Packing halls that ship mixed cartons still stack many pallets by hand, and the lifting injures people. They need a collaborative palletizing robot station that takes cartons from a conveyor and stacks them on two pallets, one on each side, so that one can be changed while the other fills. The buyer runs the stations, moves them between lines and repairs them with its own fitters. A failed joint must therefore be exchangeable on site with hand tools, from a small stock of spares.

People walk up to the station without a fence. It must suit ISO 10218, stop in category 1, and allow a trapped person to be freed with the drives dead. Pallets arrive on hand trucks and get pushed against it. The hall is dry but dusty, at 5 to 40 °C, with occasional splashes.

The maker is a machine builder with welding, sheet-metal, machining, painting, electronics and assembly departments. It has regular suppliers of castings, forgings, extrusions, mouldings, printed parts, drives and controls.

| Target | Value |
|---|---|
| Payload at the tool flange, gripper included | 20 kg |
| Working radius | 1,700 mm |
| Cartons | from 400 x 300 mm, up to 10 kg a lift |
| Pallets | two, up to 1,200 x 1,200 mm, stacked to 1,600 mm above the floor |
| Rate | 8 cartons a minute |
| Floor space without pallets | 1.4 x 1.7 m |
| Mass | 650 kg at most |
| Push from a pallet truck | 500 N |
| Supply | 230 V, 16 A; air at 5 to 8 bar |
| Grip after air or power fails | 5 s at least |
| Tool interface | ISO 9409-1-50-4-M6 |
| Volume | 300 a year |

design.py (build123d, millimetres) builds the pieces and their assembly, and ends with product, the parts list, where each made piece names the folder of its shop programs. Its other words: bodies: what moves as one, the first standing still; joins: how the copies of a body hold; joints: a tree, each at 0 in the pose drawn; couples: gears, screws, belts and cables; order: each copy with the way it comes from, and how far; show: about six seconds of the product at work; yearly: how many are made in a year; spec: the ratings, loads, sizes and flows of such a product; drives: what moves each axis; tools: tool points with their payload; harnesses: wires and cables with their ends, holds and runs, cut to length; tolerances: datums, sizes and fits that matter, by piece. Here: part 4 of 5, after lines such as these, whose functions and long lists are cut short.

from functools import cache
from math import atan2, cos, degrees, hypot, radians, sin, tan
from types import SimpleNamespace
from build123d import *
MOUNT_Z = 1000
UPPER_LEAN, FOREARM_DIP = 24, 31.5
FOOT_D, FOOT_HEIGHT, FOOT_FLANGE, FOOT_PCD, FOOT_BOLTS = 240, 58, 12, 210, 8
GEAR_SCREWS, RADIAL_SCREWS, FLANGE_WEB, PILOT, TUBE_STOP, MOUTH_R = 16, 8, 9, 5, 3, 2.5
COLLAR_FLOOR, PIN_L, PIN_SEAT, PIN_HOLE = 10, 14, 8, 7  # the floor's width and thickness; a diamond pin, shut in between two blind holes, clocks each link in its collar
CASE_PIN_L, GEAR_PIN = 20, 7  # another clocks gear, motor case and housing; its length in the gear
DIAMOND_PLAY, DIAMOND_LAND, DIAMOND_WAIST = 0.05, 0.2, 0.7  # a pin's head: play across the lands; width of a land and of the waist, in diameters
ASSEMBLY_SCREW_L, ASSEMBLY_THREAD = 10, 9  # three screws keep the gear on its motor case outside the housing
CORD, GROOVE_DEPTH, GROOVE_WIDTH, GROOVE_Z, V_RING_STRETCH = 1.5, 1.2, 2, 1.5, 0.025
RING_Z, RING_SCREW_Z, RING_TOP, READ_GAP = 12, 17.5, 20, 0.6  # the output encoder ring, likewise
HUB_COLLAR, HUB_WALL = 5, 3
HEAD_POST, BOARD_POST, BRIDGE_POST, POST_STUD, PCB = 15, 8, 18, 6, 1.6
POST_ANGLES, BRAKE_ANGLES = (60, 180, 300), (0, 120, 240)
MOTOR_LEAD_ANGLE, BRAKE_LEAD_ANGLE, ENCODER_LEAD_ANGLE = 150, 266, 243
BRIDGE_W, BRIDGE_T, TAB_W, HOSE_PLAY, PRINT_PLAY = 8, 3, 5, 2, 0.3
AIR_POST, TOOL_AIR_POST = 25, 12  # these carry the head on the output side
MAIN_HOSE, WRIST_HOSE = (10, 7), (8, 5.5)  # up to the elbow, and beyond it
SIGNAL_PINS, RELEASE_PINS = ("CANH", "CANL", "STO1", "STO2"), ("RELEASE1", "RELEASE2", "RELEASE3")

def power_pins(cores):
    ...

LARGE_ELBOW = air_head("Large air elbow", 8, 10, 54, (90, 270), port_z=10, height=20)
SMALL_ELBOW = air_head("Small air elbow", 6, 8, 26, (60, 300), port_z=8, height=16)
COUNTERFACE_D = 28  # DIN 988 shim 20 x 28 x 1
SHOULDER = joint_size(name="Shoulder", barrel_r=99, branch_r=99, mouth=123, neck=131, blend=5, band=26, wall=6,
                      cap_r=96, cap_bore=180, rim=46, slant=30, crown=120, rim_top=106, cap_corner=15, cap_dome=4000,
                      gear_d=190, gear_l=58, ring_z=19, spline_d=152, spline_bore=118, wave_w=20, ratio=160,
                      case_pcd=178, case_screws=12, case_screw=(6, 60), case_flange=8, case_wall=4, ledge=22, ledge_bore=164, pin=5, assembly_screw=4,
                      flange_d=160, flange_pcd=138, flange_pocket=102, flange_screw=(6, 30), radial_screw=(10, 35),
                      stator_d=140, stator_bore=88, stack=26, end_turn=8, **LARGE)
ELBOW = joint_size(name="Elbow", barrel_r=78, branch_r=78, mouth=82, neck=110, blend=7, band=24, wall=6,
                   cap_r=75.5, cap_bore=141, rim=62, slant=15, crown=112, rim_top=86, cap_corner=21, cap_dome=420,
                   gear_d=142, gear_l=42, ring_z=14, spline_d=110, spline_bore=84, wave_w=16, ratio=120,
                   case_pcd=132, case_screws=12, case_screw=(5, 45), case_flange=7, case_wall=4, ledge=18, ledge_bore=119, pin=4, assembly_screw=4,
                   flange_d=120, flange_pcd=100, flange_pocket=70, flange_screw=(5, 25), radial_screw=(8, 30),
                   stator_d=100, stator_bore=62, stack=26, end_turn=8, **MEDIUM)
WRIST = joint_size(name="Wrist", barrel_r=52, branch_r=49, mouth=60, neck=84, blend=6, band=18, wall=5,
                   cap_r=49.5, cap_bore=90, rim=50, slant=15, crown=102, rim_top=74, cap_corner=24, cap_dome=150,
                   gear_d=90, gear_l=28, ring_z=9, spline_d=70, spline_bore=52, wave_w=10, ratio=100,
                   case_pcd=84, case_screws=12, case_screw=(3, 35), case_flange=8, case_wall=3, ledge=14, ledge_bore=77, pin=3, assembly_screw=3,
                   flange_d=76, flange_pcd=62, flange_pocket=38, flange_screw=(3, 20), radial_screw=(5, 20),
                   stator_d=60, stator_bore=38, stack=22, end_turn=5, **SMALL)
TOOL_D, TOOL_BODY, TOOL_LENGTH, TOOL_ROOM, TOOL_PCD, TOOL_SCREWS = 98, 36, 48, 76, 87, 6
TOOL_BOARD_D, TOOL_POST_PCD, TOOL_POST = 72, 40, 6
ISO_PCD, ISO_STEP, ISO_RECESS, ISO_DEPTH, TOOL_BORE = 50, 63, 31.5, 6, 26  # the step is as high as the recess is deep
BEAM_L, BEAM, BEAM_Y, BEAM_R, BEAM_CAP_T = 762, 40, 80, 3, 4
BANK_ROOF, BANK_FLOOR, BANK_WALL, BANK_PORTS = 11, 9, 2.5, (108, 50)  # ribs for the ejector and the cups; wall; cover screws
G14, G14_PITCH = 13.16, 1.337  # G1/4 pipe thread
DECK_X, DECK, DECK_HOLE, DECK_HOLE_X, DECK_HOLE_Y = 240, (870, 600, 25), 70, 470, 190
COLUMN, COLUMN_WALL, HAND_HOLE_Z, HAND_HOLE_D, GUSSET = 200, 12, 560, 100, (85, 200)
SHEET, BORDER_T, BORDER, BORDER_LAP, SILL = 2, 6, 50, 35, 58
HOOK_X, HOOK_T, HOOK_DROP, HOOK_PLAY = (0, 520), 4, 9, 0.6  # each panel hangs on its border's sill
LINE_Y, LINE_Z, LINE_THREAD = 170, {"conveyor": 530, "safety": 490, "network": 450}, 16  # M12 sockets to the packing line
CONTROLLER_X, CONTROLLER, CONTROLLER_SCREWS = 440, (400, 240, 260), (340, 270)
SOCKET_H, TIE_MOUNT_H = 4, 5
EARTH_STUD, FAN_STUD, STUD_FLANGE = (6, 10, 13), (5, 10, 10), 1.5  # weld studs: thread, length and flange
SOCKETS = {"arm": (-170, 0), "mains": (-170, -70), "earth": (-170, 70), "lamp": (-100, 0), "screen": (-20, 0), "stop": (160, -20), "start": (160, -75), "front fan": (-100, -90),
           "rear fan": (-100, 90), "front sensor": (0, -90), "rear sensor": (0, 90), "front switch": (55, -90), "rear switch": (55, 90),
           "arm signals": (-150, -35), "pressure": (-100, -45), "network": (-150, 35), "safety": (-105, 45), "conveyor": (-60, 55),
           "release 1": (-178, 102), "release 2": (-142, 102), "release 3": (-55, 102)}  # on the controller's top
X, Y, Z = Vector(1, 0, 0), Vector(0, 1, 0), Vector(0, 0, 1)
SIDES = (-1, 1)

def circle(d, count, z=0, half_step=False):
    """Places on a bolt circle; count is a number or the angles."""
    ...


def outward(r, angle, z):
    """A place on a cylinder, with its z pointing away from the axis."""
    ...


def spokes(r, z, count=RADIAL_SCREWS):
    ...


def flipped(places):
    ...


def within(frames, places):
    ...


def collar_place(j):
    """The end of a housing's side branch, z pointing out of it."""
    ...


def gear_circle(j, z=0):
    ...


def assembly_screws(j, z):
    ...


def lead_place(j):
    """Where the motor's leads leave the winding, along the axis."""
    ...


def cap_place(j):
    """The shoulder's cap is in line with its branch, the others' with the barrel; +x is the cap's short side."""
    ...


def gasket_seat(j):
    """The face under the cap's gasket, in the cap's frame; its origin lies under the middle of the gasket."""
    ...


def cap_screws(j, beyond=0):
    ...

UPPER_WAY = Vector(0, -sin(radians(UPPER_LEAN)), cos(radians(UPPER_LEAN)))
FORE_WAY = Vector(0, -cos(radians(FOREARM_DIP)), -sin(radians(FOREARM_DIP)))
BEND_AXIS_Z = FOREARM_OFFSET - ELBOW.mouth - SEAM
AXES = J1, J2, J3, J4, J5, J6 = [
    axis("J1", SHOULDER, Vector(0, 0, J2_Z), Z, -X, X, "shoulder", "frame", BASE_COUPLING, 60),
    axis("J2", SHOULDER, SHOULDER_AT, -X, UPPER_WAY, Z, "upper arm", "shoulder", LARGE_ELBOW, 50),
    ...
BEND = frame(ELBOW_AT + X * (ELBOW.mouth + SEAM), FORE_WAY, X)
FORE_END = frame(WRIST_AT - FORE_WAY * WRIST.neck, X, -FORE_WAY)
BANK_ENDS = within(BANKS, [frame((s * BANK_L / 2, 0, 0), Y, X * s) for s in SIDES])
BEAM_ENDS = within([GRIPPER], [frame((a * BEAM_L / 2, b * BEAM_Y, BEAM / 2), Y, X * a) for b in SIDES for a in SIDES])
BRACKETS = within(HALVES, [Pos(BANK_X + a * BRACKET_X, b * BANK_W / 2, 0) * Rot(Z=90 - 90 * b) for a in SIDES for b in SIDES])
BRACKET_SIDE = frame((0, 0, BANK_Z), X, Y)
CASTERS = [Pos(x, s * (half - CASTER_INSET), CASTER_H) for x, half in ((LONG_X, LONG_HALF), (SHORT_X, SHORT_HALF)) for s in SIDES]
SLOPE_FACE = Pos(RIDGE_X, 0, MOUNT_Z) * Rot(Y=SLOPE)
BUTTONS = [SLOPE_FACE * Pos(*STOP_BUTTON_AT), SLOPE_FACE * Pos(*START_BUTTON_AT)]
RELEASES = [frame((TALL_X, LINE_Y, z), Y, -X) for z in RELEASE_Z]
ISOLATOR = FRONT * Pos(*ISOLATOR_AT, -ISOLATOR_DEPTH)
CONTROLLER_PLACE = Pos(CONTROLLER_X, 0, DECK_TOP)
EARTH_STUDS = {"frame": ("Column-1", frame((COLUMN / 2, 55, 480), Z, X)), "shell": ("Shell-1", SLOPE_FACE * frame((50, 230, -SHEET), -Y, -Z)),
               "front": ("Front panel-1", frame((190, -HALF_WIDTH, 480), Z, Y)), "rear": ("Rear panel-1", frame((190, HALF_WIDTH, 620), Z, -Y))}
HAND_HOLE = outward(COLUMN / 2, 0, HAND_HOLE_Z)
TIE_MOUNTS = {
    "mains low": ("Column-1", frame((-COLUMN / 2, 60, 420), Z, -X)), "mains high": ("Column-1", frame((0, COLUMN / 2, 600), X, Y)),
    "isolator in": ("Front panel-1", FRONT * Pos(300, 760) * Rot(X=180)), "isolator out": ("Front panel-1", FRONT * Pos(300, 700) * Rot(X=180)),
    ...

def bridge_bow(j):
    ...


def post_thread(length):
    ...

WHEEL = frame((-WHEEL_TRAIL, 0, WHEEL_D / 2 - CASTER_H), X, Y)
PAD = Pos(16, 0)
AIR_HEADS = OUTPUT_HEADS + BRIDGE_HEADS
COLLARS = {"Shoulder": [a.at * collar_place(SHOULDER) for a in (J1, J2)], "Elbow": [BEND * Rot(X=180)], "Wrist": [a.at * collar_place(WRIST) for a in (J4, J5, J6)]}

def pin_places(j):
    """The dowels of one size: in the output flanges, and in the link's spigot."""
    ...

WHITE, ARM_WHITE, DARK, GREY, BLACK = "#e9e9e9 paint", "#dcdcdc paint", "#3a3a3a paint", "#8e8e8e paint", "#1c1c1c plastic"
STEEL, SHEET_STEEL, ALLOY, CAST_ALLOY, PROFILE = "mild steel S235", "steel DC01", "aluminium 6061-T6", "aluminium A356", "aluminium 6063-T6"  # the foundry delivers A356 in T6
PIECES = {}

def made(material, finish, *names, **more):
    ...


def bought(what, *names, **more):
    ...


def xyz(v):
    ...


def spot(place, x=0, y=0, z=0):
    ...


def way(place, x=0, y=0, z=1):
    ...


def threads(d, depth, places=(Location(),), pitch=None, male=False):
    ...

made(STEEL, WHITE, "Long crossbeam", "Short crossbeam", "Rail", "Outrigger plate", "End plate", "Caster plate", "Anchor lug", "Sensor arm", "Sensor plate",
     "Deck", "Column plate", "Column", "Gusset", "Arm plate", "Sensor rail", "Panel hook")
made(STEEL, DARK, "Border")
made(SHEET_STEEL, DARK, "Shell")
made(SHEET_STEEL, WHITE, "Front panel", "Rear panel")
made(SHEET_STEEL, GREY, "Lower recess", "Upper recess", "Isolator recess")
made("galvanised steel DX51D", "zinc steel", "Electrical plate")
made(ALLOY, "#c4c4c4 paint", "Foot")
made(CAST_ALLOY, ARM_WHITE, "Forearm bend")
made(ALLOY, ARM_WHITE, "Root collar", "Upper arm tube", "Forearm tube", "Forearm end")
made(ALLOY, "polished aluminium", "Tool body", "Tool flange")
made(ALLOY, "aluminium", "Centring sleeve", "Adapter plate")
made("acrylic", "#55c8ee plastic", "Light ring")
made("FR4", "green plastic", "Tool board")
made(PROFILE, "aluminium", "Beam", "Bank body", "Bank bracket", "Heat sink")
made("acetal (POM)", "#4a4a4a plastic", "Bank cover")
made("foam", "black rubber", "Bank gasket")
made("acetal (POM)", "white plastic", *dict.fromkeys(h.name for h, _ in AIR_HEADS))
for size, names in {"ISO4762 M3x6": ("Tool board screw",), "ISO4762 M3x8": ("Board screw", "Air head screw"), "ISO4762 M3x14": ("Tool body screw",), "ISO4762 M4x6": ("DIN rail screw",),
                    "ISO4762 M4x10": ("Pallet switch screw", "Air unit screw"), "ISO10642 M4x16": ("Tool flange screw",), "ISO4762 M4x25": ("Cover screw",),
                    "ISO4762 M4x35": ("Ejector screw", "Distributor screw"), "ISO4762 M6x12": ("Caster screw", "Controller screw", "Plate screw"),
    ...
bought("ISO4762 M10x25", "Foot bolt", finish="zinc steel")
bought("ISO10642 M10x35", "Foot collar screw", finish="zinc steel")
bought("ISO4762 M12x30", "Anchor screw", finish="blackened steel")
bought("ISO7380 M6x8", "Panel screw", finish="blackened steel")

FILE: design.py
bought("ISO7380 M3x8", "Cap screw", finish="blackened steel")
CASTER = "levelling caster, 54 mm wheel, 280 kg"
bought(CASTER, "Caster mount", finish="zinc steel", grams=280)
bought(CASTER, "Caster body", finish="#d8d8d4 paint", grams=490)
bought(CASTER, "Caster thumbwheel", finish=BLACK, grams=30)
bought(CASTER, "Caster wheel", finish=BLACK, grams=80)
bought(CASTER, "Caster pad", finish=BLACK, grams=70)
bought("photoelectric sensor M18, 24 V, PNP", "Pallet sensor", finish="chrome", grams=70, threads=threads(18, 45, [Pos(0, 0, -1.5)], 1, True))
bought("ultrasonic proximity sensor with tilted head, 24 V, PNP, 20 to 250 mm", "Pallet switch", finish="#707070 plastic", grams=90)
bought("air filter and regulator G1/4, 10 bar, with shut-off valve and bracket", "Air unit", finish="aluminium", grams=650)
ISOLATOR_UNIT, STOP_UNIT, START_UNIT = "rotary isolator switch, lockable, 2 poles, 230 V 25 A", "emergency stop switch 22 mm, latching, 2 channels, 24 V", "push button switch 22 mm, 24 V"
BARREL, BARREL_NUT = threads(22, 14, pitch=1, male=True), threads(22, 14, [Pos(0, 0, -SHEET)], 1)
bought(ISOLATOR_UNIT, "Isolator plate", finish="#d8a818 plastic", grams=35, threads=BARREL)
bought(ISOLATOR_UNIT, "Isolator knob", finish="#d8231e plastic", grams=35)
bought(ISOLATOR_UNIT, "Isolator block", finish="grey plastic", grams=130, threads=BARREL_NUT)
bought(STOP_UNIT, "Stop collar", finish="#d8a818 plastic", grams=20, threads=BARREL)
bought(STOP_UNIT, "Stop button", finish="#d8231e plastic", grams=15)
bought(STOP_UNIT, "Stop contacts", finish=BLACK, grams=40, threads=BARREL_NUT)
bought(START_UNIT, "Start collar", finish="chrome", grams=20, threads=BARREL)
bought(START_UNIT, "Start button", finish="#3fd060 plastic", grams=6)
bought(START_UNIT, "Start contacts", finish=BLACK, grams=40, threads=BARREL_NUT)
RELEASE_UNIT = "shrouded push button switch 22 mm, spring return, 60 V 1 A"
bought(RELEASE_UNIT, "Release collar", finish="chrome", grams=24, threads=BARREL)
bought(RELEASE_UNIT, "Release button", finish=BLACK, grams=5)
bought(RELEASE_UNIT, "Release contacts", finish=BLACK, grams=40, threads=BARREL_NUT)
bought("filter fan 180 mm, 24 V 8 W", "Fan", finish=BLACK, grams=550)
bought("dome signal lamp 24 V 1 W", "Status lamp", finish="#c8c8c8 plastic", grams=60, threads=BARREL)
bought("panel plug, 3 poles, 230 V 20 A", "Mains inlet", finish="#9a9aa6 plastic", grams=45, threads=threads(22, 20, pitch=1, male=True))
bought("lock nut M22x1", "Ring nut", finish="zinc steel", grams=10, threads=threads(22, 5, [Pos(0, 0, 5)], 1))
bought("bulkhead air coupling M14x1, with a union for 10 mm hose", "Air inlet", finish="chrome", grams=35, threads=threads(14, 20, pitch=1, male=True))
bought("lock nut M14x1", "Air inlet nut", finish="zinc steel", grams=5, threads=threads(14, 4, [Pos(0, 0, 4)], 1))
LINE_BARREL = threads(LINE_THREAD, 20, pitch=1.5, male=True)
bought("M12 bulkhead socket, 8 poles, A-coded, 30 V 2 A", "Line socket", finish="chrome", grams=30, threads=LINE_BARREL)
bought("M12 bulkhead socket, 4 poles, D-coded, for Ethernet", "Network socket", finish="chrome", grams=30, threads=LINE_BARREL)
bought("lock nut M16x1.5", "Line socket nut", finish="zinc steel", grams=4, threads=threads(LINE_THREAD, 4, [Pos(0, 0, 4)], 1.5))
bought("T-profile seal for a 4 mm gap, joined to a ring", "Roof seal", material="rubber EPDM", finish="black rubber", grams=70)
bought("air pressure switch 24 V, PNP, set to 4.6 bar, with 10 mm push-in ports, clips on DIN rail", "Pressure switch", finish="#66666e plastic", grams=70)
bought("touch screen 10 inch, 24 V 12 W", "Touch screen", finish=BLACK, grams=1300)
bought("arm controller 230 V 2800 W, with fused 48 V 50 A and 24 V 2 A supplies, two-channel safety module, DC contactor, brake chopper and shorting resistor on the arm's side of it, "
       "and a battery-backed 48 V 1 A brake release output", "Controller", finish="#b8bcc0 paint", grams=19000)
bought("toothed lock washer DIN 6797 A 6.4", "Earth lock washer", finish="zinc steel", grams=0.3)
bought("DIN rail 35 x 7.5", "DIN rail", finish="zinc steel", grams=95)
bought("circuit breaker C16, 2 poles, IP20, clips on DIN rail", "Breaker", finish="white plastic", grams=230)
bought("terminal block, 3 poles, 4 mm2, IP20, clips on DIN rail", "Terminal block", finish="grey plastic", grams=45)
bought("earth terminal block, 8 clamps, 4 mm2, clips on DIN rail", "Earth terminal", finish="#7fb236 plastic", grams=80)
for name, (d, length, flange) in (("Earth stud", EARTH_STUD), ("Fan stud", FAN_STUD)):
    bought(f"weld stud M{d}x{length} with {flange} mm flange", name, material=STEEL, finish="copper", threads=threads(d, length, [Pos(0, 0, STUD_FLANGE + length)], male=True))
bought("self-adhesive cable tie mount 20 x 20", "Tie mount", finish="white plastic", grams=1)
for name, hole, grams in (("Column", HAND_HOLE_D, 6), ("Deck", DECK_HOLE, 7), ("Adapter", TOOL_BORE, 2)):
    bought(f"sleeve grommet for a {hole} mm hole", f"{name} grommet", material="rubber NBR", finish="black rubber", grams=grams)
bought("breather plug M12x1.5", "Breather", finish="chrome", grams=35, threads=threads(12, 9, pitch=1.5, male=True))
bought("bellows suction cup 58 mm on G1/4 stem with sealing ring and self-closing flow valve, 0.3 mm bleed", "Suction cup", finish="#b4b4b4 plastic", grams=42, threads=threads(G14, BANK_FLOOR, [Pos(0, 0, BANK_FLOOR)], G14_PITCH, True))
bought("multistage vacuum ejector, 3 to 6 bar, 200 L/min, -60 kPa, with filter, non-return valve, silencer, and latching suction and blow-off solenoid valves 24 V 1 W with common plus",
       "Ejector", finish="#606468 plastic", grams=220)
bought("ORING 9.6x1.5", "Ejector O-ring")
bought("vacuum switch 24 V, PNP", "Vacuum switch", finish="#66666e plastic", grams=40)
bought("vacuum switch with display 24 V, PNP", "Vacuum display", finish="#d4d4d4 plastic", grams=60)
bought("T-slot nut M6 for slot 8", "Beam nut", "Bank nut", finish="zinc steel", grams=12, threads=threads(6, 8, [Pos(0, 0, -1)]))
bought("end cap for 40 x 40 profile, slot 8, with rounded edges", "Beam cap", material="PA6", finish="#c8c8c8 plastic", grams=8)
for size, h, grams in (("Large", LARGE_ELBOW, 4), ("Small", SMALL_ELBOW, 2.5)):
    bought(f"ORING {h.pipe}x{CORD}", f"{size} pipe seal")  # greased; squeezed by its groove, not stretched, as the pipe turns in it
    bought(f"push-in cartridge for {h.hose} mm hose, 10 bar", f"{size} hose cartridge", finish="brass", grams=grams)
bought(f"hardened shim washer DIN 988 {WRIST.shaft_bore} x {COUNTERFACE_D} x {WRIST.counterface}", "Wrist counterface", finish="steel", grams=2.4)
bought("self-adhesive thermal pad 1.2 mm, 5 W/mK", "Thermal pad", material="silicone", finish="grey rubber", grams=3)
bought("M8 panel socket with leads, 8 poles, 30 V 1.5 A", "Tool socket", finish="chrome", grams=6, threads=threads(8, 10, pitch=1, male=True))
bought("M8 distribution box, 24 V, four 4-pole ports with two signals each, its trunk terminals wired to a cable with 8-pole plug", "Distributor", finish=BLACK, grams=70)
bought("air manifold, three 8 mm push-in ports", "Manifold", finish="aluminium", grams=90)

# Gear: size, grams of flexspline, circular spline and wave generator. Motor: rating, grams of stator and rotor
for j, gear, gear_grams, motor, motor_grams in ((SHOULDER, 45, (3000, 3000, 1130), "1700 W, 6.8 Nm", (2250, 700)), (ELBOW, 32, (1380, 1140, 450), "800 W, 3.2 Nm", (1200, 290)),
                                                (WRIST, 20, (365, 320, 110), "280 W, 0.9 Nm", (330, 80))):
    n = j.name
    made(CAST_ALLOY, ARM_WHITE, f"{n} housing")
    made("ABS", BLACK, f"{n} cap")
    made("foam", "black rubber", f"{n} cap gasket")
    made("stainless spring steel 301", "chrome", f"{n} band", flexible=True)
    made(ALLOY, "aluminium", f"{n} motor case", f"{n} bearing seat", f"{n} cable tube")
    made("alloy steel 42CrMo4", "steel", f"{n} shaft")
    made("steel C45", "blackened steel", f"{n} output flange")
    made("stainless steel 304", "stainless steel", f"{n} air pipe")
    for part, grams in zip(("flexspline", "circular spline", "wave generator"), gear_grams):
        bought(f"strain wave reducer size {gear}, {j.ratio}:1, hat type with crossed-roller bearing and Oldham hub", f"{n} {part}", finish="steel", grams=grams)
    PIECES[f"{n} circular spline"]["threads"] = threads(j.flange_screw[0], 2.5 * j.flange_screw[0], flipped(gear_circle(j)))
    PIECES[f"{n} flexspline"]["threads"] = threads(j.assembly_screw, ASSEMBLY_THREAD, assembly_screws(j, j.gear_l))
    bought(f"frameless servo motor {j.stator_d} mm, 48 V {motor}", f"{n} stator", finish="copper", grams=motor_grams[0])
    bought(f"frameless servo motor {j.stator_d} mm, 48 V {motor}", f"{n} rotor", finish="steel", grams=motor_grams[1])
    bought("ISO4762 M%dx%d" % j.case_screw, f"{n} case screw")
    bought("ISO4762 M%dx%d" % j.flange_screw, f"{n} flange screw")
    bought("ISO10642 M%dx%d" % j.radial_screw, f"{n} collar screw")
    bought(f"ISO4762 M{j.assembly_screw}x{ASSEMBLY_SCREW_L}", f"{n} assembly screw")
    for dowel, length in ((f"{n} dowel", PIN_L), (f"{n} case dowel", CASE_PIN_L)):
        bought(f"diamond locating pin {j.pin} m6 x {length}, straight, hardened, {j.pin - DIAMOND_PLAY:g} over the lands", dowel, finish="steel", grams=round(0.005 * j.pin ** 2 * length, 1))
    bought(f"ORING {j.spline_bore - 2 * GROOVE_DEPTH:g}x{CORD}", f"{n} O-ring")
# Each brake holds its joint's load, and slips below its gear's peak torque
for j, bearing, bearing_grams, thin, thin_grams, brake, brake_grams in ((SHOULDER, "ball bearing 6810, 50 x 65 x 7", 52, "6707", 15, "7 Nm, 48 V 18 W", 820),
                                                                        (ELBOW, "ball bearing 6808, 40 x 52 x 7", 33, "6705", 7, "3.5 Nm, 48 V 12 W", 540),
                                                                        (WRIST, "BEARING 6805", 21, "ET2418", 4, "1 Nm, 48 V 7 W", 150)):
    n = j.kit
    made("FR4", "green plastic", f"{n} drive board")
    made("stainless steel 304", "stainless steel", f"{n} wire bridge")
    made("PA12", "white plastic", f"{n} tube guard")
    made(ALLOY, "aluminium", f"{n} encoder hub")
    bought("thin ball bearing %s, %d x %d x %d" % (thin, j.tube_d, *j.tube_bearing), f"{n} tube bearing outer ring", f"{n} tube bearing inner ring", finish="steel", grams=thin_grams / 2)
    for name, share in (("outer", 0.65), ("inner", 0.35)):
        bought(bearing, f"{n} bearing {name} ring", finish="steel", grams=round(share * bearing_grams, 1))
    bought(f"lip seal {j.journal} x {j.bearing_d} x {j.seal_w}", f"{n} lip seal", material="rubber FKM", finish="black rubber", grams=j.seal_w)
    bought(f"V-ring seal VA-{j.tube_d}", f"{n} V-ring seal", material="rubber FKM", finish="black rubber", grams=round(j.tube_d / 16, 1))
    bought(f"spring-applied brake {brake}", f"{n} brake", finish="blackened steel", grams=brake_grams, threads=threads(3, POST_STUD + 2, circle(j.post_pcd, POST_ANGLES, j.brake_h)))
    bought(f"spring-applied brake {brake}", f"{n} brake disc", finish="steel", grams=brake_grams / 10)
    bought("ISO4762 M%dx%d" % j.brake_screw, f"{n} brake screw")
    bought(f"magnetic encoder ring {j.outer_ring_d} mm", f"{n} motor encoder ring", finish="blackened steel", grams=j.outer_ring_d / 2)
    bought(f"absolute encoder ring {j.inner_ring_d} mm on a hub", f"{n} output encoder ring", finish="blackened steel", grams=j.inner_ring_d / 2,
           threads=threads(3, HUB_WALL, [outward(j.tube_d / 2 + HUB_WALL, 0, RING_SCREW_Z)]))
    bought(f"dual encoder read head {j.head_d} mm, 20 bit, RS-485, 5 V", f"{n} encoder head", finish="blue plastic", grams=j.brake_d / 4)
for name, shape, length in (("Encoder post", "hexagon", HEAD_POST), ("Board post", "hexagon", BOARD_POST), ("Bridge post", "hexagon", BRIDGE_POST), ("Tool board post", "hexagon", TOOL_POST),
                            ("Air post", "round", AIR_POST), ("Tool air post", "round", TOOL_AIR_POST)):
    bought(f"{shape} post M3 x {length}, male-female", name, finish="brass", grams=length / 5, threads=threads(3, POST_STUD, male=True) + threads(3, post_thread(length), [Pos(0, 0, length)]))


def collar_fit(j, size, r, at=Location()):
    return {"features": [{"at": spot(at, y=r, z=-j.band / 2), "size": size}]}


# The collars' bores, and the pilots that they grip
TOLERANCES = {name: collar_fit(j, "JS7", j.flange_d / 2, at) for name, j, at in (
    ("Foot", SHOULDER, Pos(0, 0, FOOT_HEIGHT)), ("Shoulder housing", SHOULDER, collar_place(SHOULDER)), ("Forearm bend", ELBOW, Rot(X=180)), ("Wrist housing", WRIST, collar_place(WRIST)))}
TOLERANCES |= {name: collar_fit(j, "h6", j.pilot_r) for name, j in (
    ("Shoulder output flange", SHOULDER), ("Root collar", SHOULDER), ("Elbow output flange", ELBOW), ("Forearm end", WRIST), ("Wrist output flange", WRIST))}


# ======== Bodies, joins and the order of assembly
def copies(name, count=1, batch=0):
    return [f"{name}-{batch * count + k + 1}" for k in range(count)]


def one(*names):
    return [f"{name}-1" for name in names]


def put(names, side=None, travel=60):
    return {"put": names} if side is None else {"put": names, "from": xyz(side), "travel": travel}


def put_along(names, *moves):
    return {"put": names, "path": [xyz(move) for move in moves]}


def put_each(names, places, travel=50):
    return [put([name], way(place), travel) for name, place in zip(names, places)]


def group(name, steps, side, travel):
    return [{"group": name, "steps": steps}, put([f"@{name}"], side, travel)]


def named_in(steps):
    return [n for s in steps for n in (named_in(s["steps"]) if "group" in s else s["put"]) if n[0] != "@"]


BODIES = {name: [] for name in ("frame", "shoulder", "upper arm", "forearm", "wrist 1", "wrist 2", "tool")}
JOINS = []


def part(a, name, count=1):
    """The copies of a piece in one axis' cartridge."""
    for prefix in (a.size.name, a.size.kit):
        if f"{prefix} {name}" in PIECES:
            return copies(f"{prefix} {name}", count, [b.name for b in AXES if prefix in (b.size.name, b.size.kit)].index(a.name))
    return copies(name.capitalize(), count, int(a.name[1]) - 1)


def head_copies(k):
    """The k-th air head, its seal and its hose cartridge."""
    h, earlier = AIR_HEADS[k][0], [other for other, _ in AIR_HEADS[:k + 1]]
    seal, cartridge = ("Large" if large else "Small" for large in (h.pipe == LARGE_ELBOW.pipe, h.hose == LARGE_ELBOW.hose))
    return (f"{h.name}-{sum(other is h for other in earlier)}", f"{seal} pipe seal-{sum(other.pipe == h.pipe for other in earlier)}",
            f"{cartridge} hose cartridge-{sum(other.hose == h.hose for other in earlier)}")


def head_steps(k):
    (h, place), (head, seal, push_in) = AIR_HEADS[k], head_copies(k)
    JOINS.append([push_in, head, "press"])
    return [*group(f"air head {k + 1}", [put([head]), put([seal], way(place, z=-1), 10), put([push_in], way(place * h.port), 20)], way(place), 40),
            put(copies("Air head screw", 2, k), way(place), 40)]


def dowel_step(dowel, into, side):
    JOINS.append([dowel, into, "press"])
    return put([dowel], side, 90)


def cartridge(a):
    """Enters one joint's pieces in the bodies and joins, and gives the steps that build it and screw it into its housing."""
    j, back = a.size, Vector(way(a.at))
    front, length, k = -back, j.air_z + 30, AXES.index(a)
    case, seat, shaft, stator, rotor, ring_gear, spline, wave, tube, o_ring, seal, brake, disc, motor_ring, output_ring, head, board, bridge = (
        part(a, name)[0] for name in ("motor case", "bearing seat", "shaft", "stator", "rotor", "flexspline", "circular spline", "wave generator", "cable tube", "O-ring",
                                      "lip seal", "brake", "brake disc", "motor encoder ring", "output encoder ring", "encoder head", "drive board", "wire bridge"))
    v_ring, guard, pipe = (part(a, name)[0] for name in ("V-ring seal", "tube guard", "air pipe"))
    outer, inner = part(a, "bearing outer ring", 2), part(a, "bearing inner ring", 2)
    hub, hub_screw, ring_screw, tube_outer, tube_inner = (
        part(a, name)[0] for name in ("encoder hub", "hub screw", "ring screw", "tube bearing outer ring", "tube bearing inner ring"))
    flange, screws = ("Tool body-1", copies("Tool body screw", GEAR_SCREWS)) if a is J6 else (part(a, "output flange")[0], part(a, "flange screw", GEAR_SCREWS))
    fittings = [] if a is J6 else [dowel_step(part(a, "dowel")[0], flange, front), put(part(a, "air post", 2), front), *head_steps(k)]
    shim = part(a, "counterface") if j.counterface else []
    cooling = [put(part(a, name, count), back) for name, count in (("heat sink", 1), ("heat sink screw", 2), ("thermal pad", 1)) if j is SHOULDER]
    on_bench = [
        put([case]), put([stator], front, 80),
        *group(f"{a.name} shaft", [put([shaft]), put([rotor], back, 100), put([inner[0], outer[0]], front, 70), put([inner[1], outer[1]], back)], front, length),
        *group(f"{a.name} seat", [put([seat]), put([seal], front, 20)], front, 70),
        *group(f"{a.name} gear", [put([ring_gear, spline, wave]), dowel_step(part(a, "case dowel")[0], ring_gear, back)], front, 70),
        put(part(a, "assembly screw", 3), back, 70), *[put([name], front) for name in shim],
        *group(f"{a.name} output", [put([flange]), put([o_ring], back, 10), put([tube], back, 20), put([v_ring], back, length), *fittings], front, length), put(screws, front),
        put([brake, disc], back, 90), put(part(a, "brake screw", 3), back),
        *group(f"{a.name} hub", [put([hub]), put([motor_ring], back, 20), put([tube_inner, tube_outer], back, 20)], back, 70), put([hub_screw], way(a.at, -1, 0, 0)),
        put([output_ring], back), put([ring_screw], way(a.at, 1, 0, 0)), put(part(a, "encoder post", 3), back),
        put([head], back), put(part(a, "board post", 3), back), *cooling, put([board], back), put([guard], back), put(part(a, "bridge post", 3), back),
        put([bridge], back, 30), put(part(a, "board screw", 3), back), put([pipe], back, length + 40), *head_steps(len(AXES) + k)]
    steps = [*group(f"{a.name} cartridge", on_bench, front, length + 40), put(part(a, "case screw", j.case_screws), front, 110)]
    spinning = [shaft, rotor, wave, disc, hub, hub_screw, motor_ring, tube_outer, *inner, *shim]
    output = [spline, flange, tube, o_ring, v_ring, tube_inner, output_ring, ring_screw, guard, pipe, *screws, *named_in(fittings)]
    BODIES[f"{a.name} rotor"] = spinning
    BODIES[a.turns] += output
    BODIES[a.housed_in] += [n for n in named_in(steps) if n not in spinning + output] + part(a, "housing") + part(a, "cap") + part(a, "cap gasket") + part(a, "cap screw", 3)
    # Retaining compound; it also seals the bearing seat in the motor case
    JOINS.extend([p, q, "glue"] for p, q in ((stator, case), (seat, case), (rotor, shaft), (wave, shaft), (outer[0], seat), (outer[1], case),
                                             (tube, flange), (motor_ring, hub), (tube_outer, hub)))
    JOINS.extend([name, wave, "glue"] for name in shim)
    JOINS.append([guard, tube, "glue"])  # toughened cyanoacrylate
    JOINS.extend([p, q, "press"] for p, q in ((inner[0], shaft), (inner[1], shaft), (seal, seat), (v_ring, tube)))
    JOINS.append([tube_inner, tube, "press"])  # a j5 push fit, drawn at its nominal size
    if cooling:
        JOINS.append([*part(a, "thermal pad"), *part(a, "heat sink"), "glue"])
    return steps


def collar_screws(j, k, body):
    """The radial screws of a size's k-th collar, and the band that closes over them."""
    screws = copies(f"{j.name} collar screw", RADIAL_SCREWS, k)
    band = f"{j.name} band-{k + 1}"
    BODIES[body] += [*screws, band]
    JOINS.append([band, "Forearm bend-1" if j is ELBOW else f"{j.name} housing-{k + 1}", "glue"])  # adhesive-backed
    return [*put_each(screws, within([COLLARS[j.name][k]], spokes(1, 0))), {"put": [band], "in_place": "opened"}]


def joint_module(a, side):
    return group(a.name, [put(part(a, "housing")), *cartridge(a)], side, 60)


def cap_steps(a):
    at = a.at * cap_place(a.size)
    JOINS.append([*part(a, "cap gasket"), *part(a, "housing"), "glue"])  # adhesive-backed
    first = put_along(part(a, "cap"), Vector(way(at)) * 45, X * -200) if a is J2 else put(part(a, "cap"), way(at), 75)
    return [put(part(a, "cap gasket"), way(at * gasket_seat(a.size)), 30), first, *put_each(part(a, "cap screw", 3), within([at], cap_screws(a.size)), 12)]


def weld(to, *names):
    """MIG fillets on steel; TIG on aluminium, dressed flush; studs by drawn arc."""
    JOINS.extend([name, to, "weld"] for name in names)


def both_sides(name, count=1, travel=40):
    return [put(copies(name, count, k), Y * s, travel) for k, s in enumerate(SIDES)]


def tie_mounts(*carriers):
    return [put([f"Tie mount-{k}"], way(place), COLUMN if name.startswith("arm") else 30) for k, (name, (on, place)) in enumerate(TIE_MOUNTS.items(), 1) if on in carriers]


def earth_copy(name, piece):
    return f"Earth {piece}-{list(EARTH_STUDS).index(name) + 1}"


def earth_stud_step(name):
    return put([earth_copy(name, "stud")], way(EARTH_STUDS[name][1]), 30)


def earth_nut_steps(name):
    return [put([earth_copy(name, piece)], way(EARTH_STUDS[name][1]), 30) for piece in ("lock washer", "nut")]


def panel_steps(k):
    inward = Y * -SIDES[k]
    return [put(copies("Panel hook", 2, k), inward, 120), earth_stud_step(("front", "rear")[k]),
            put(copies("Fan stud", 4, k), inward, 120), put(copies("Fan", 1, k), inward, 120), put(copies("Fan nut", 4, k), inward, 120)]


def hung(name, steps, side):
    """A panel comes in high, and drops onto its hooks."""
    return [{"group": name, "steps": steps}, put_along([f"@{name}"], Z * (HOOK_DROP + 1), side * 120)]


def bank_steps(k):
    ends = BANK_ENDS[2 * k:2 * k + 2]
    nuts, screws = copies("Bank nut", 4, k), copies("Cover screw", 8, k)
    return [put(copies("Bank body", 1, k)), put(nuts[:2], way(ends[0])), put(nuts[2:], way(ends[1])),
            *put_each(copies("Bank gasket", 2, k), ends), *put_each(copies("Bank cover", 2, k), ends), put(screws[:4], way(ends[0])), put(screws[4:], way(ends[1])),
            *group(f"ejector {k + 1}", [put(copies("Ejector", 1, k)), put(copies("Ejector O-ring", 1, k), -Z, 15)], Z, 60),
            put(copies("Ejector screw", 2, k), Z), *tie_mounts(f"Bank body-{k + 1}"),
            *put_each(copies("Bank bracket", 4, k) + copies("Bracket side screw", 4, k), within(2 * BRACKETS[4 * k:4 * k + 4], [BRACKET_SIDE]))]


weld("Long crossbeam-1", *copies("Rail", 3), *copies("Outrigger plate", 2), *copies("Caster plate", 2), *copies("Anchor lug", 2))
weld("Short crossbeam-1", *copies("Rail", 3), *copies("End plate", 2), *copies("Caster plate", 2, 1))
weld("Deck-1", *copies("Rail", 3))
weld("Column plate-1", "Column-1", *copies("Gusset", 4))
weld("Column-1", "Arm plate-1", *copies("Gusset", 4))
weld("Sensor arm-1", "Rail-1", "Sensor plate-1")
weld("Sensor arm-2", "Rail-2", "Sensor plate-2")
weld("Shell-1", *copies("Border", 2))
weld("Front panel-1", *one("Lower recess", "Upper recess", "Isolator recess"))
weld("Upper arm tube-1", *one("Root collar", "Elbow housing"))
weld("Forearm tube-1", *one("Forearm bend", "Forearm end"))
for k, panel in enumerate(one("Front panel", "Rear panel")):
    weld(panel, *copies("Fan stud", 4, k), *copies("Panel hook", 2, k))
for name, (on, _) in EARTH_STUDS.items():
    weld(on, earth_copy(name, "stud"))
JOINS += [[f"Tie mount-{k}", on, "glue"] for k, (on, _) in enumerate(TIE_MOUNTS.values(), 1)]
JOINS += [[grommet, f"{on}-1", "glue"] for on, count in (("Column", 1), ("Deck", 2)) for grommet in copies(f"{on} grommet", count)]
JOINS += [["Adapter grommet-1", "Adapter plate-1", "glue"], ["Light ring-1", "Tool body-1", "glue"], ["Roof seal-1", "Arm plate-1", "press"]]
JOINS += [[unit, "DIN rail-1", "snap"] for unit in one("Pressure switch", "Breaker", "Terminal block", "Earth terminal")]
JOINS += [[cap, beam, "press"] for k, beam in enumerate(copies("Beam", 2)) for cap in copies("Beam cap", 2, k)]
# The dowels are m6 in blind H7 holes, and drawn at their nominal size
JOINS += [[dowel, "Arm plate-1", "press"] for dowel in copies("Foot dowel", 2)] + [["Adapter dowel-1", "Adapter plate-1", "press"]]

SLOPE_UP = Vector(way(SLOPE_FACE))
FRAME_STEPS = [
    put(one("Long crossbeam")), put(copies("Rail", 3), X), put(one("Short crossbeam"), X), *both_sides("Outrigger plate"), *both_sides("End plate"),
    put(copies("Caster plate", 4) + copies("Anchor lug", 2), -Z), *both_sides("Sensor arm"), *both_sides("Sensor plate"),
    put(one("Deck"), Z),
    *group("column", [put(one("Column plate")), put(one("Column"), Z), *put_each(copies("Gusset", 4), [outward(0, a, 0) for a in range(0, 360, 90)], 100),
                      put(one("Arm plate"), Z), earth_stud_step("frame")], Z, 60), put(copies("Column screw", 8), Z),
    *[put([f"Caster {name}-{k}" for name in ("mount", "body", "thumbwheel", "wheel", "pad")], -Z) for k in range(1, 5)], put(copies("Caster screw", 16), -Z, 90),
    *[step for k in (1, 2) for step in group(f"anchor {k}", [put([f"Anchor screw-{k}"]), put([f"Anchor nut-{k}"], Z)], -Z, 90)],
    put(copies("Sensor rail", 2), -Z), put(copies("Sensor rail screw", 6), -Z), *[put_along(copies("Pallet sensor", 1, k), Y * -s * 30, X * -150, Y * s * 400) for k, s in enumerate(SIDES)],
    *both_sides("Pallet switch"), *both_sides("Pallet switch screw", 2),
    put(copies("Foot dowel", 2), Z), put(one("Column grommet"), X), put(copies("Deck grommet", 2), Z), *earth_nut_steps("frame"),
    *tie_mounts("Column-1", *copies("Sensor rail", 2))]

CABINET_STEPS = [
    put(one("Controller"), Z), put(copies("Controller screw", 4), Z),
    *group("electrics", [put(one("Electrical plate")), put(one("DIN rail"), X), put(copies("DIN rail screw", 2), X),
                         put(one("Pressure switch", "Breaker", "Terminal block", "Earth terminal"), X)], X, 40), put(copies("Plate screw", 4), X),
    *group("cabinet", [put(one("Shell")), earth_stud_step("shell"), *both_sides("Border"), *earth_nut_steps("shell"),
                       put(one("Touch screen"), SLOPE_UP), put(copies("Screen screw", 4), SLOPE_UP),
                       put_along(copies("Screen nut", 4), SLOPE_UP * -130, Y * 700),
                       put(one("Stop collar", "Stop button"), SLOPE_UP), put(one("Start collar", "Start button"), SLOPE_UP), put(one("Status lamp"), Z), put(one("Mains inlet", "Air inlet"), -X),
                       put_along(one("Stop contacts", "Start contacts"), SLOPE_UP * -110, Y * 700), put(["Ring nut-1"], -Z, 900), put_along(["Ring nut-2"], X * 130, Z * 60, Y * 500),
                       put(copies("Line socket", 2) + one("Network socket"), -X), put_along(copies("Line socket nut", 3), X * 130, Y * 400),
                       *[put([f"Release collar-{k}", f"Release button-{k}"], -X) for k in (1, 2, 3)], put_along(copies("Release contacts", 3), X * 130, Z * -30, Y * 400),
                       put_along(one("Air inlet nut"), X * 130, Z * -60, Y * -400)], Z, 850),
    *[put_along(copies("Shell screw", 3, k), Z * 330, X * -s * 85, Y * 700) for k, s in enumerate(SIDES)], put(one("Roof seal"), Z, 20),
    *hung("front panel", [put(one("Front panel")), put(one("Lower recess", "Upper recess", "Isolator recess"), Y), *panel_steps(0), *tie_mounts("Front panel-1"),
                          put(copies("Air unit", 2), -Y, 110), put(copies("Air unit screw", 4), -Y, 110), put(one("Isolator plate", "Isolator knob"), -Y, 70),
                          put(one("Isolator block") + copies("Air unit nut", 4), Y), *earth_nut_steps("front")], -Y), put(copies("Panel screw", 7), -Y),
    put(one("Foot"), Z), put(copies("Foot bolt", FOOT_BOLTS), Z), put(one("Breather"), -Y)]
ROOT_DOWEL, FORE_END_DOWEL = (f"{j.name} dowel-{len(pin_places(j))}" for j in (SHOULDER, WRIST))
ARM_STEPS = [
    put(part(J1, "housing")), *cartridge(J1),
    *joint_module(J2, -X), *collar_screws(SHOULDER, 0, "shoulder"),
    *group("upper arm", [put(one("Upper arm tube")), put(one("Root collar"), -UPPER_WAY), put(one("Elbow housing"), UPPER_WAY),
                         dowel_step(ROOT_DOWEL, "Root collar-1", -UPPER_WAY), *cartridge(J3)], UPPER_WAY, 60),
    *collar_screws(SHOULDER, 1, "upper arm"),
    *group("forearm", [put(one("Forearm tube")), put(one("Forearm bend"), -FORE_WAY), put(one("Forearm end"), FORE_WAY),
                       dowel_step(FORE_END_DOWEL, "Forearm end-1", FORE_WAY)], X, 60), *collar_screws(ELBOW, 0, "forearm"),
    *joint_module(J4, FORE_WAY), *collar_screws(WRIST, 0, "forearm"),
    *joint_module(J5, X), *collar_screws(WRIST, 1, "wrist 1"),
    *joint_module(J6, -Y), *collar_screws(WRIST, 2, "wrist 2")]
TOOL_STEPS = [
    put(copies("Tool board post", 3), -Z), put(one("Tool board"), -Z), put(one("Tool board screw") + copies("Tool air post", 2), -Z), *head_steps(AXES.index(J6)),
    put(one("Light ring"), -Z), put(one("Tool socket"), Y, 30),
    put(one("Tool flange"), -Z), put(copies("Tool flange screw", TOOL_SCREWS), -Z),
    *group("adapter", [put(one("Adapter plate")), put(one("Centring sleeve", "Adapter dowel"), Z), put(one("Manifold", "Distributor", "Adapter grommet"), -Z),
                       put(copies("Manifold screw", 2) + copies("Distributor screw", 2), -Z)], -Z, 40),
    put(copies("Adapter screw", 4), -Z),
    *group("gripper", [put(copies("Beam", 2)), put(copies("Beam nut", 14), X, BEAM_L), *put_each(copies("Beam cap", 4), BEAM_ENDS),
                       *group("left bank", bank_steps(0), -Z, 60), *group("right bank", bank_steps(1), -Z, 60),
                       put(copies("Bracket top screw", 8), -Z, 90), put(copies("Suction cup", 16), -Z), put(one("Vacuum switch", "Vacuum display"), Z),
                       put(copies("Vacuum switch screw", 2), Z)], -Z, 60), put(copies("Beam screw", 4), Z, 30)]
CLOSING_STEPS = [
    *[step for a in AXES for step in cap_steps(a)],
    *hung("rear panel", [put(one("Rear panel")), *panel_steps(1), *earth_nut_steps("rear")], Y), put(copies("Panel screw", 7, 1), Y)]
ORDER = [*FRAME_STEPS, *CABINET_STEPS, *group("arm", ARM_STEPS, Z, 60), *put_each(copies("Foot collar screw", RADIAL_SCREWS), spokes(1, 0)), *TOOL_STEPS, *CLOSING_STEPS]
BODIES["upper arm"] += one("Root collar", "Upper arm tube") + [ROOT_DOWEL]
BODIES["forearm"] += one("Forearm bend", "Forearm tube", "Forearm end") + [FORE_END_DOWEL]
BODIES["tool"] += named_in(TOOL_STEPS)

# ======== Axes and drives
ELBOW_BEND = 90 - UPPER_LEAN + FOREARM_DIP
LINKS = list(BODIES)[:7]
RATINGS = {"Shoulder": (819, 1147, 90), "Elbow": (281, 459, 120), "Wrist": (64, 107, 180)}  # the gear's lasting and peak N m; degrees a second
JOINTS = [{"name": a.name, "type": "hinge", "on": LINKS[k], "moves": LINKS[k + 1], "at": spot(a.at), "axis": xyz(direction),
           "range": [-160 - ELBOW_BEND, 160 - ELBOW_BEND] if a is J3 else [-360, 360]} for k, (a, direction) in enumerate(zip(AXES, (Z, X, X, X, Y, Z)))]
JOINTS += [{"name": f"{a.name} rotor", "type": "hinge", "on": a.housed_in, "moves": f"{a.name} rotor", "at": spot(a.at, z=a.size.stack_z), "axis": joint["axis"]} for a, joint in zip(AXES, JOINTS)]
BODIES.update({"isolator": one("Isolator knob"), "stop": one("Stop button"), "start": one("Start button")})
JOINTS += [{"name": "isolator", "type": "hinge", "on": "frame", "moves": "isolator", "at": spot(ISOLATOR), "axis": way(ISOLATOR), "range": [0, 90], "holds_by": one("Isolator knob", "Isolator plate")}]
# The start and release buttons do not latch: their own springs hold them out
JOINTS += [{"name": name.lower(), "type": "slide", "on": "frame", "moves": name.lower(), "at": spot(place), "axis": way(place), "range": [-travel, 0], "holds_by": one(f"{name} button", f"{name} collar")}
           for name, place, travel in zip(("Stop", "Start"), BUTTONS, (6, 3))]
for k, place in enumerate(RELEASES, 1):
    BODIES[f"release {k}"] = [f"Release button-{k}"]
    JOINTS.append({"name": f"release {k}", "type": "slide", "on": "frame", "moves": f"release {k}", "at": spot(place), "axis": way(place), "range": [-3, 0],
                   "holds_by": [f"Release button-{k}", f"Release collar-{k}"]})
for k, place in enumerate(CASTERS, 1):
    fork, wheel, pad = (f"caster {k} {name}" for name in ("fork", "wheel", "pad"))
    BODIES.update({fork: [f"Caster body-{k}", f"Caster thumbwheel-{k}"], wheel: [f"Caster wheel-{k}"], pad: [f"Caster pad-{k}"]})
    JOINTS += [{"name": fork, "type": "hinge", "on": "frame", "moves": fork, "at": spot(place, z=-11), "axis": way(place)},
               {"name": wheel, "type": "hinge", "on": fork, "moves": wheel, "at": spot(place * WHEEL), "axis": way(place * WHEEL)},
               {"name": pad, "type": "slide", "on": fork, "moves": pad, "at": spot(place * PAD, z=-45), "axis": way(place), "range": [-5, 5],
                "holds_by": [f"Caster pad-{k}", f"Caster body-{k}"]}]
COUPLES = [{"follows": f"{a.name} rotor", "drive": a.name, "ratio": (a.size.ratio + 1) * (-1 if a.size is SHOULDER else 1),  # the flexspline is held: ratio + 1
            "between": part(a, "wave generator") + part(a, "flexspline" if a.size is SHOULDER else "circular spline"), "unit": True} for a in AXES]
DRIVES = [{"joint": a.name, "by": part(a, "stator") + part(a, "rotor"), **dict(zip(("rated", "peak", "speed"), RATINGS[a.size.name])), "brake": True} for a in AXES]


def pose(swing, shoulder, elbow, tool, seconds, tilt=0):
    return {"move": {"J1": swing, "J2": shoulder, "J3": elbow, "J4": -shoulder - elbow, "J5": tilt, "J6": tool}, "seconds": seconds}


# ======== Wiring
# 230 V, 12 A: Mains inlet, Terminal block, Isolator block, Breaker C16, Controller.
# Earth: from the Earth terminal, a wire each to Controller, frame, shell and both panels.
# 48 V, 50 A lasting, from the Controller behind its fuse and DC contactor: eight AWG18 a pole through the drive boards of J1 and J2, and six on to that of J3.
#   A 25 A blade fuse on top of J3's board feeds the wrists' 18.5 A: four cores a pole. A 1 A fuse on each board feeds its converter and brake and, at J6, the Tool board.
#   In the cable tubes the cores lie loose and greased round the air pipe, and each twists by itself: 1,900 degrees a metre in the shoulders, 2,450 in the wrists.
#   On each drive board J3 feeds the motor, J4 lifts the brake, and J5 (5 V, RS-485) reads both encoder rings.
#   The twisted CAN cores run through every board, and are ended with 120 ohms in the Controller and on the Tool board.
# STO1 and STO2, 48 V, limited to 20 mA, from the safety module: each cuts the supply of all gate drivers and brake switches, whatever the firmware does.
#   The stop button, or a scanner or line stop on the safety socket, ramps the arm down (stop category 1); then both cores and the contactor drop.
# RELEASE1 to RELEASE3, 48 V from the Controller's battery: while its button is held, each lifts the brake of J1, J2 or J3 with the drives dead.
#   The dropped contactor shorts the bus through a resistor, so the motor lets its link down slowly. The wrists' brakes slip under a push on the gripper's beam.
# 24 V, 2 A, from the Controller: screen, lamp, fans, pallet sensors, pressure switch, start button, and the conveyor's carton sensor and handshake.
# 24 V, 0.2 A, from the Tool board: the light ring, and by the Tool socket and Distributor the ejectors' valves and the two vacuum switches.
#   The valves latch, so a power cut neither drops a carton nor starts an idle ejector.
# Air, 400 L/min: Air inlet, both Air units (6 bar), Pressure switch, then at each axis a pipe that turns in two heads, so that no hose twists; Manifold, Ejectors (4 bar).
#   A supply of 5 bar leaves 4.7 behind the Air units. The Pressure switch trips at 4.6 bar, when the ejectors still have 3, and has the arm set its load down.
#   If the air fails, the ejectors' non-return valves and the flow valves of the open cups keep the vacuum for that move.
HARNESSES = []
ARM_WIRED, GRIPPER_WIRED, PANEL_WIRED, CABINET_WIRED = "Tool board screw-1", "Beam screw-1", "Air unit nut-1", "Panel screw-1"
WIRE_D = {18: 1.7, 20: 1.35, 26: 0.87}  # PTFE flex, by gauge
SENSOR_PINS = {"brown": 1, "white": 2, "blue": 3, "black": 4}  # IEC 60947-5-2, on M8 and M12
# Free lengths of each harness' stretches, in the order of its runs
LENGTHS = {
    "J1 motor": [140], "J1 brake": [75], "J1 encoder": [60], "J2 motor": [140], "J2 brake": [75], "J2 encoder": [60], "J3 motor": [130], "J3 brake": [70],
    "J3 encoder": [50], "J4 motor": [105], "J4 brake": [65], "J4 encoder": [45], "J5 motor": [105], "J5 brake": [65], "J5 encoder": [45], "J6 motor": [105],
    "J6 brake": [65], "J6 encoder": [45], "Arm supply": [440, 720, 55], "J1 to J2": [50, 328, 55], "J2 to J3": [915, 55, 47], "Arm supply signals": [465, 710, 65],
    "J1 to J2 signals": [39, 340, 65], "J2 to J3 signals": [920, 38, 37], "J3 to J4": [785, 34, 210, 25], "J3 to J4 signals": [770, 50, 215, 31],
    "J4 to J5": [32, 275, 24], "J4 to J5 signals": [45, 280, 31], "J5 to J6": [32, 280, 24], "J5 to J6 signals": [45, 275, 32], "J6 to tool": [40, 180, 37],
    "Tool socket": [30], "Gripper": [220], "Valves 1": [53], "Vacuum switch 1": [54, 100], "Valves 2": [175], "Vacuum switch 2": [145, 100], "Air in": [270, 285],
    "Air between units": [340], "Air to switch": [220], "Air to J1": [690], "Air J1 to J2": [315], "Air J2 to J3": [935], "Air J3 to J4": [830],
    "Air J4 to J5": [73], "Air J5 to J6": [73], "Air to gripper": [94], "Ejector air 1": [250], "Vacuum gauge 1": [80], "Ejector air 2": [70],
    "Vacuum gauge 2": [80], "Mains in": [230, 285, 225], "Mains to isolator": [520, 320], "Mains to breaker": [350, 390], "Mains to controller": [275],
    "Earth in": [75], "Earth to controller": [295], "Earth to frame": [235], "Earth to front": [550], "Earth to shell": [320], "Earth to rear": [410], "Stop": [345],
    "Start": [360], "Release 1": [355, 330], "Release 2": [395, 355], "Release 3": [485, 355], "Screen": [375], "Lamp": [605], "Pressure": [325],
    "Conveyor": [430, 200], "Safety": [400, 200], "Network": [375, 200], "Front fan": [370], "Front sensor": [715, 235], "Front switch": [745, 85],
    "Rear fan": [370], "Rear sensor": [715, 235], "Rear switch": [745, 85],
}


def harness(name, after, ends, runs, holds=None, cover=None, **conductors):
    """The cover is that of the first run."""
    lengths, listed = iter(LENGTHS.get(name, ())), []
    for run in runs:
        via = [item for k, stop in enumerate(run) for item in ([stop, next(lengths, 0)] if isinstance(stop, str) and k < len(run) - 1 else [stop])]
        listed.append({"via": via, "cover": cover} if cover and not listed else via)
    HARNESSES.append({"name": name, "after": after, "ends": ends, "holds": holds or {}, "runs": listed, **conductors})


def end(on, by, place, at, out, row=None, **more):
    return {"on": on, "by": by, "at": spot(place, *at), "out": way(place, *out), **({"row": way(place, *row)} if row else {}), **more}


def plug(a, name, **more):
    return {"board": part(a, "drive board")[0], "ref": f"J{list(a.size.plugs).index(name) + 1}", **more}


def mount_tie(name, d):
    place = TIE_MOUNTS[name][1]
    return {"tie": f"Tie mount-{list(TIE_MOUNTS).index(name) + 1}", "at": spot(place, z=TIE_MOUNT_H + d / 2 + 0.2), "along": way(place, 1, 0, 0)}


def on_the_bench(a):
    """The shoulder's bridges face away from the cap, so they are wired before the cartridge goes in."""
    return {"after": part(a, "board screw", 3)[0]} if a.size is SHOULDER else {}


def bridge_tie(a, share, d):
    """share: how far along the bow."""
    j, at = a.size, bridge_bow(a.size) @ share
    return {"tie": part(a, "wire bridge")[0], "at": spot(a.at, at.X, at.Y, j.air_z + d / 2 + 0.2), "along": way(a.at, 1, 0, 0), **on_the_bench(a)}


def tab_tie(a, side, d):
    """Takes the twist and pull of the stretch in the cable tube; the bundle leans outward."""
    r, angle = a.size.tab
    tab = a.at * Rot(Z=angle) * Pos(r, 0, a.size.bridge_z + BRIDGE_T / 2) * Rot(Y=a.size.tie_lean)
    return {"tie": part(a, "wire bridge")[0], "at": spot(tab, y=side * ((TAB_W + d) / 2 + 0.3)), "along": way(tab)}


def post_tie(post, place, side, d):
    """place: the post's middle, with z along it and x outward."""
    return {"tie": post, "at": spot(place, y=side * (2.7 + d / 2)), "along": way(place * Rot(Y=45))}


def through_tube(a, side, apart=0):
    """From the output side up the cable tube, beside the air pipe, to one side of the tab; apart: degrees round the pipe from the power cores."""
    j = a.size
    enter, leave = Vector(way(a.out * Rot(Z=a.wires + side * apart), 1, 0, 0)), Vector(way(a.at * Rot(Z=j.tab[1] + 30 * side), 1, 0, 0))
    stations = (enter, -FLANGE_WEB - 3), ((enter + leave).normalized(), j.tube_end / 2), (leave, j.tube_end)
    return [xyz(Vector(spot(a.at, z=z)) + toward * (j.tube_bore + j.air.pipe) / 4) for toward, z in stations]


def down_the_branch(a, y):
    """From the wire bridge, down beside the motor, into the side branch."""
    j = a.size
    x = {"Shoulder": 83, "Elbow": 62, "Wrist": 40.5}[j.name]
    points = [(x, y, j.bridge_z - 16)] + [(x, y, j.mouth + 28)] * (j is not SHOULDER) + [(j.neck, y, j.mouth)] * (j is ELBOW or a is J2)
    return [spot(a.at, *p) for p in points]


def over_to_plug(a, name, height):
    (r, angle), (tab_r, tab_angle) = a.size.plugs[name], a.size.tab
    return spot(a.at * Rot(Z=(3 * angle + tab_angle) / 4), (r + tab_r) / 2 + 3, 0, a.size.board_z + height)


def cable(kind, d, cores, by_colour=()):
    """by_colour: the ends at which a core's colour gives its pin."""
    pin = lambda side, k, colour: str(SENSOR_PINS[colour] if side in by_colour else k)
    return {"kind": kind, "d": d, "from": "a", "to": "b", "cores": [[net, pin("a", k, colour), pin("b", k, colour), colour, amps] for k, (net, colour, amps) in enumerate(cores, 1)]}


def hose(name, after, start, stop, via=(), holds=None, size=MAIN_HOSE):
    harness(name, after, {"a": start, "b": stop}, [["a", *via, "b"]], holds, cables=[{"kind": "PU hose %gx%g" % size, "d": size[0], "from": "a", "to": "b"}])


# Inside each joint: motor, brake and encoder to the drive board
for a in AXES:
    j = a.size
    small, rim = j is WRIST, j.board_d / 2
    gauge, amps = {"Shoulder": (12, 16.5), "Elbow": (14, 8.5), "Wrist": (18, 6)}[j.name]
    side, outside = a.at * Rot(Z=MOTOR_LEAD_ANGLE), max(rim, j.case_d / 2) + (5 if small else 8)
    harness(f"{a.name} motor", ARM_WIRED, {"a": end(part(a, "stator")[0], "lead", a.at * lead_place(j), (0, 0, 0), (0, 0, 1), (0, 1, 0), pitch=1), "b": plug(a, "motor", fitted_in_place=True)},
            [["a", spot(side, (outside + j.lead_r) / 2, 0, j.back_z + 4), spot(side, outside, 0, j.head_z - 4), spot(side, outside, 0, j.board_z + 12), spot(side, (outside + j.plugs["motor"][0]) / 2, 0, j.board_z + (27 if small else 42)), "b"]],
            wires=[[net, f"a.{k}", f"b.{k}", f"AWG{gauge} PTFE {dict(U='brown', V='black', W='grey')[net]}", amps] for k, net in enumerate(j.motor_pins, 1)])
    side = a.at * Rot(Z=BRAKE_LEAD_ANGLE)
    harness(f"{a.name} brake", ARM_WIRED, {"a": end(part(a, "brake")[0], "lead", side, (j.brake_d / 2, 0, j.brake_top - 4), (1, 0, 0), (0, 1, 0), pitch=1.2), "b": plug(a, "brake")},
            [["a", spot(side, rim + 6, 0, j.board_z), spot(side, rim + 1, 0, j.board_z + 17), "b"]],
            wires=[["FUSED" if small else "COIL", "a.1", "b.1", "AWG26 PTFE red", 0.4], ["BRAKE", "a.2", "b.2", "AWG26 PTFE blue", 0.4]])
    side, head = a.at * Rot(Z=ENCODER_LEAD_ANGLE), part(a, "encoder head")[0]
    harness(f"{a.name} encoder", ARM_WIRED, {"a": end(head, "JST SH 4", side, (j.head_d / 2 - 0.5, 0, j.head_z + PCB + 1.5), (1, 0, 0), (0, 1, 0), after=head), "b": plug(a, "encoder")},
            [["a", spot(side, rim + 5, 0, j.board_z), spot(side, rim, 0, j.board_z + 16), "b"]], cover="twisted",
            wires=[[net, f"a.{k}", f"b.{k}", f"AWG28 PTFE {colour}", 0.04] for k, (net, colour) in enumerate((("+5V", "red"), ("ENC_A", "white"), ("ENC_B", "green"), ("GND", "black")), 1)])


def bundle(pins, gauge):
    return round(1.2 * WIRE_D[gauge] * len(pins) ** 0.5, 1)


def link(name, start, stop, pins, via, holds, gauge=26, amps=0, cover=None, covered=("a", "b"), start_pins=range(1, 17)):
    """One link of the chain, in fine-stranded wire; covered: the stops between which the cover lies, clear of the stretch that twists."""
    colours = {"+48V": "red", "GND": "black", "CANH": "yellow", "CANL": "green", "STO1": "orange", "STO2": "violet", "RELEASE1": "white", "RELEASE2": "grey", "RELEASE3": "blue",
               "WRISTS": "red", "FUSED": "red"}
    wires = [[net, f"a.{start_pins[k - 1]}", f"b.{k}", f"AWG{gauge} PTFE flex {colours[net.split('>')[0]]}",
              0.05 if net in SIGNAL_PINS else 0.4 if net.startswith("RELEASE") else round(amps / pins.count(net), 2)] for k, net in enumerate(pins, 1)]
    run = ["a", *via, "b"]
    first, last = map(run.index, covered)
    runs = [run[first:last + 1], run[:first + 1], run[last:]]
    harness(name, ARM_WIRED, {"a": start, "b": stop}, [r for r in runs if len(r) > 1], holds, cover, wires=wires)


def signal_pins(passed):
    """Each board takes the first release core for its own brake, and hands the others on one pin lower."""
    return SIGNAL_PINS + (tuple(f"{RELEASE_PINS[k + 1]}>{RELEASE_PINS[k]}" for k in range(3 - passed)) if passed else RELEASE_PINS)


def tube_plug(a, name="tube"):
    """Its contacts are threaded through the cable tube before they go into the housing."""
    return plug(a, name, keyed="like sockets are wired alike", fitted_in_place=True)


def branch_plug(a, name="branch"):
    return plug(a, name, keyed="like sockets are wired alike", **on_the_bench(a))


def socket(name, by, **more):
    return end("Controller-1", by, CONTROLLER_PLACE, (*SOCKETS[name], CONTROLLER[2] + SOCKET_H), (0, 0, 1), (1, 0, 0), keyed="labelled", **more)


# Up to the elbow. The arm is wired and tested with its own lead, which drops down the column and comes out of the hand hole to the Controller
for kind, chain, by, gauge, side, share, y, apart, arch, cover in (
        ("", (power_pins(8), power_pins(8), power_pins(6)), "Mini-Fit 2x8", 18, -1, 0.25, -20, 0, 42, "braid"),
        (" signals", [signal_pins(k) for k in range(3)], "Micro-Fit 2x4", 26, 1, 0.84, 20, -100, 34, "twisted")):
    tube, branch, (first, second, third) = f"tube{kind}", f"branch{kind}", (bundle(pins, gauge) for pins in chain)
    link(f"Arm supply{kind}", socket(f"arm{kind}", by), tube_plug(J1, tube), chain[0],
         [spot(HAND_HOLE, 0, -12 * side, 110), spot(HAND_HOLE, 25, -12 * side, -6), "t", [-10, -18 * side, 850], [8, -22 * side, MOUNT_Z + 15], *through_tube(J1, side, apart), "u", over_to_plug(J1, tube, arch)],
         {"t": mount_tie(f"arm{kind}", first), "u": {**tab_tie(J1, side, first), **on_the_bench(J1)}}, gauge, 50, cover, ("a", "t"))
    link(f"J1 to J2{kind}", branch_plug(J1, branch), tube_plug(J2, tube), chain[1], ["t", *down_the_branch(J1, y), *through_tube(J2, side, apart), "u", over_to_plug(J2, tube, arch)],
         {"t": bridge_tie(J1, share, second), "u": {**tab_tie(J2, side, second), "after": "@J2"}}, gauge, 50)
    link(f"J2 to J3{kind}", branch_plug(J2, branch), branch_plug(J3, branch), chain[2], ["t", *down_the_branch(J2, y), *down_the_branch(J3, y)[::-1], "u"],
         {"t": bridge_tie(J2, share, third), "u": bridge_tie(J3, share, third)}, gauge, 36, cover, ("t", "u"), [*range(1, 7), *range(9, 15)])
# The wrists and the tool
IN_FOREARM = [spot(BEND, 15, 0, 90), spot(BEND, 90, 0, BEND_AXIS_Z), spot(FORE_END, z=60), spot(FORE_END, z=-10)]
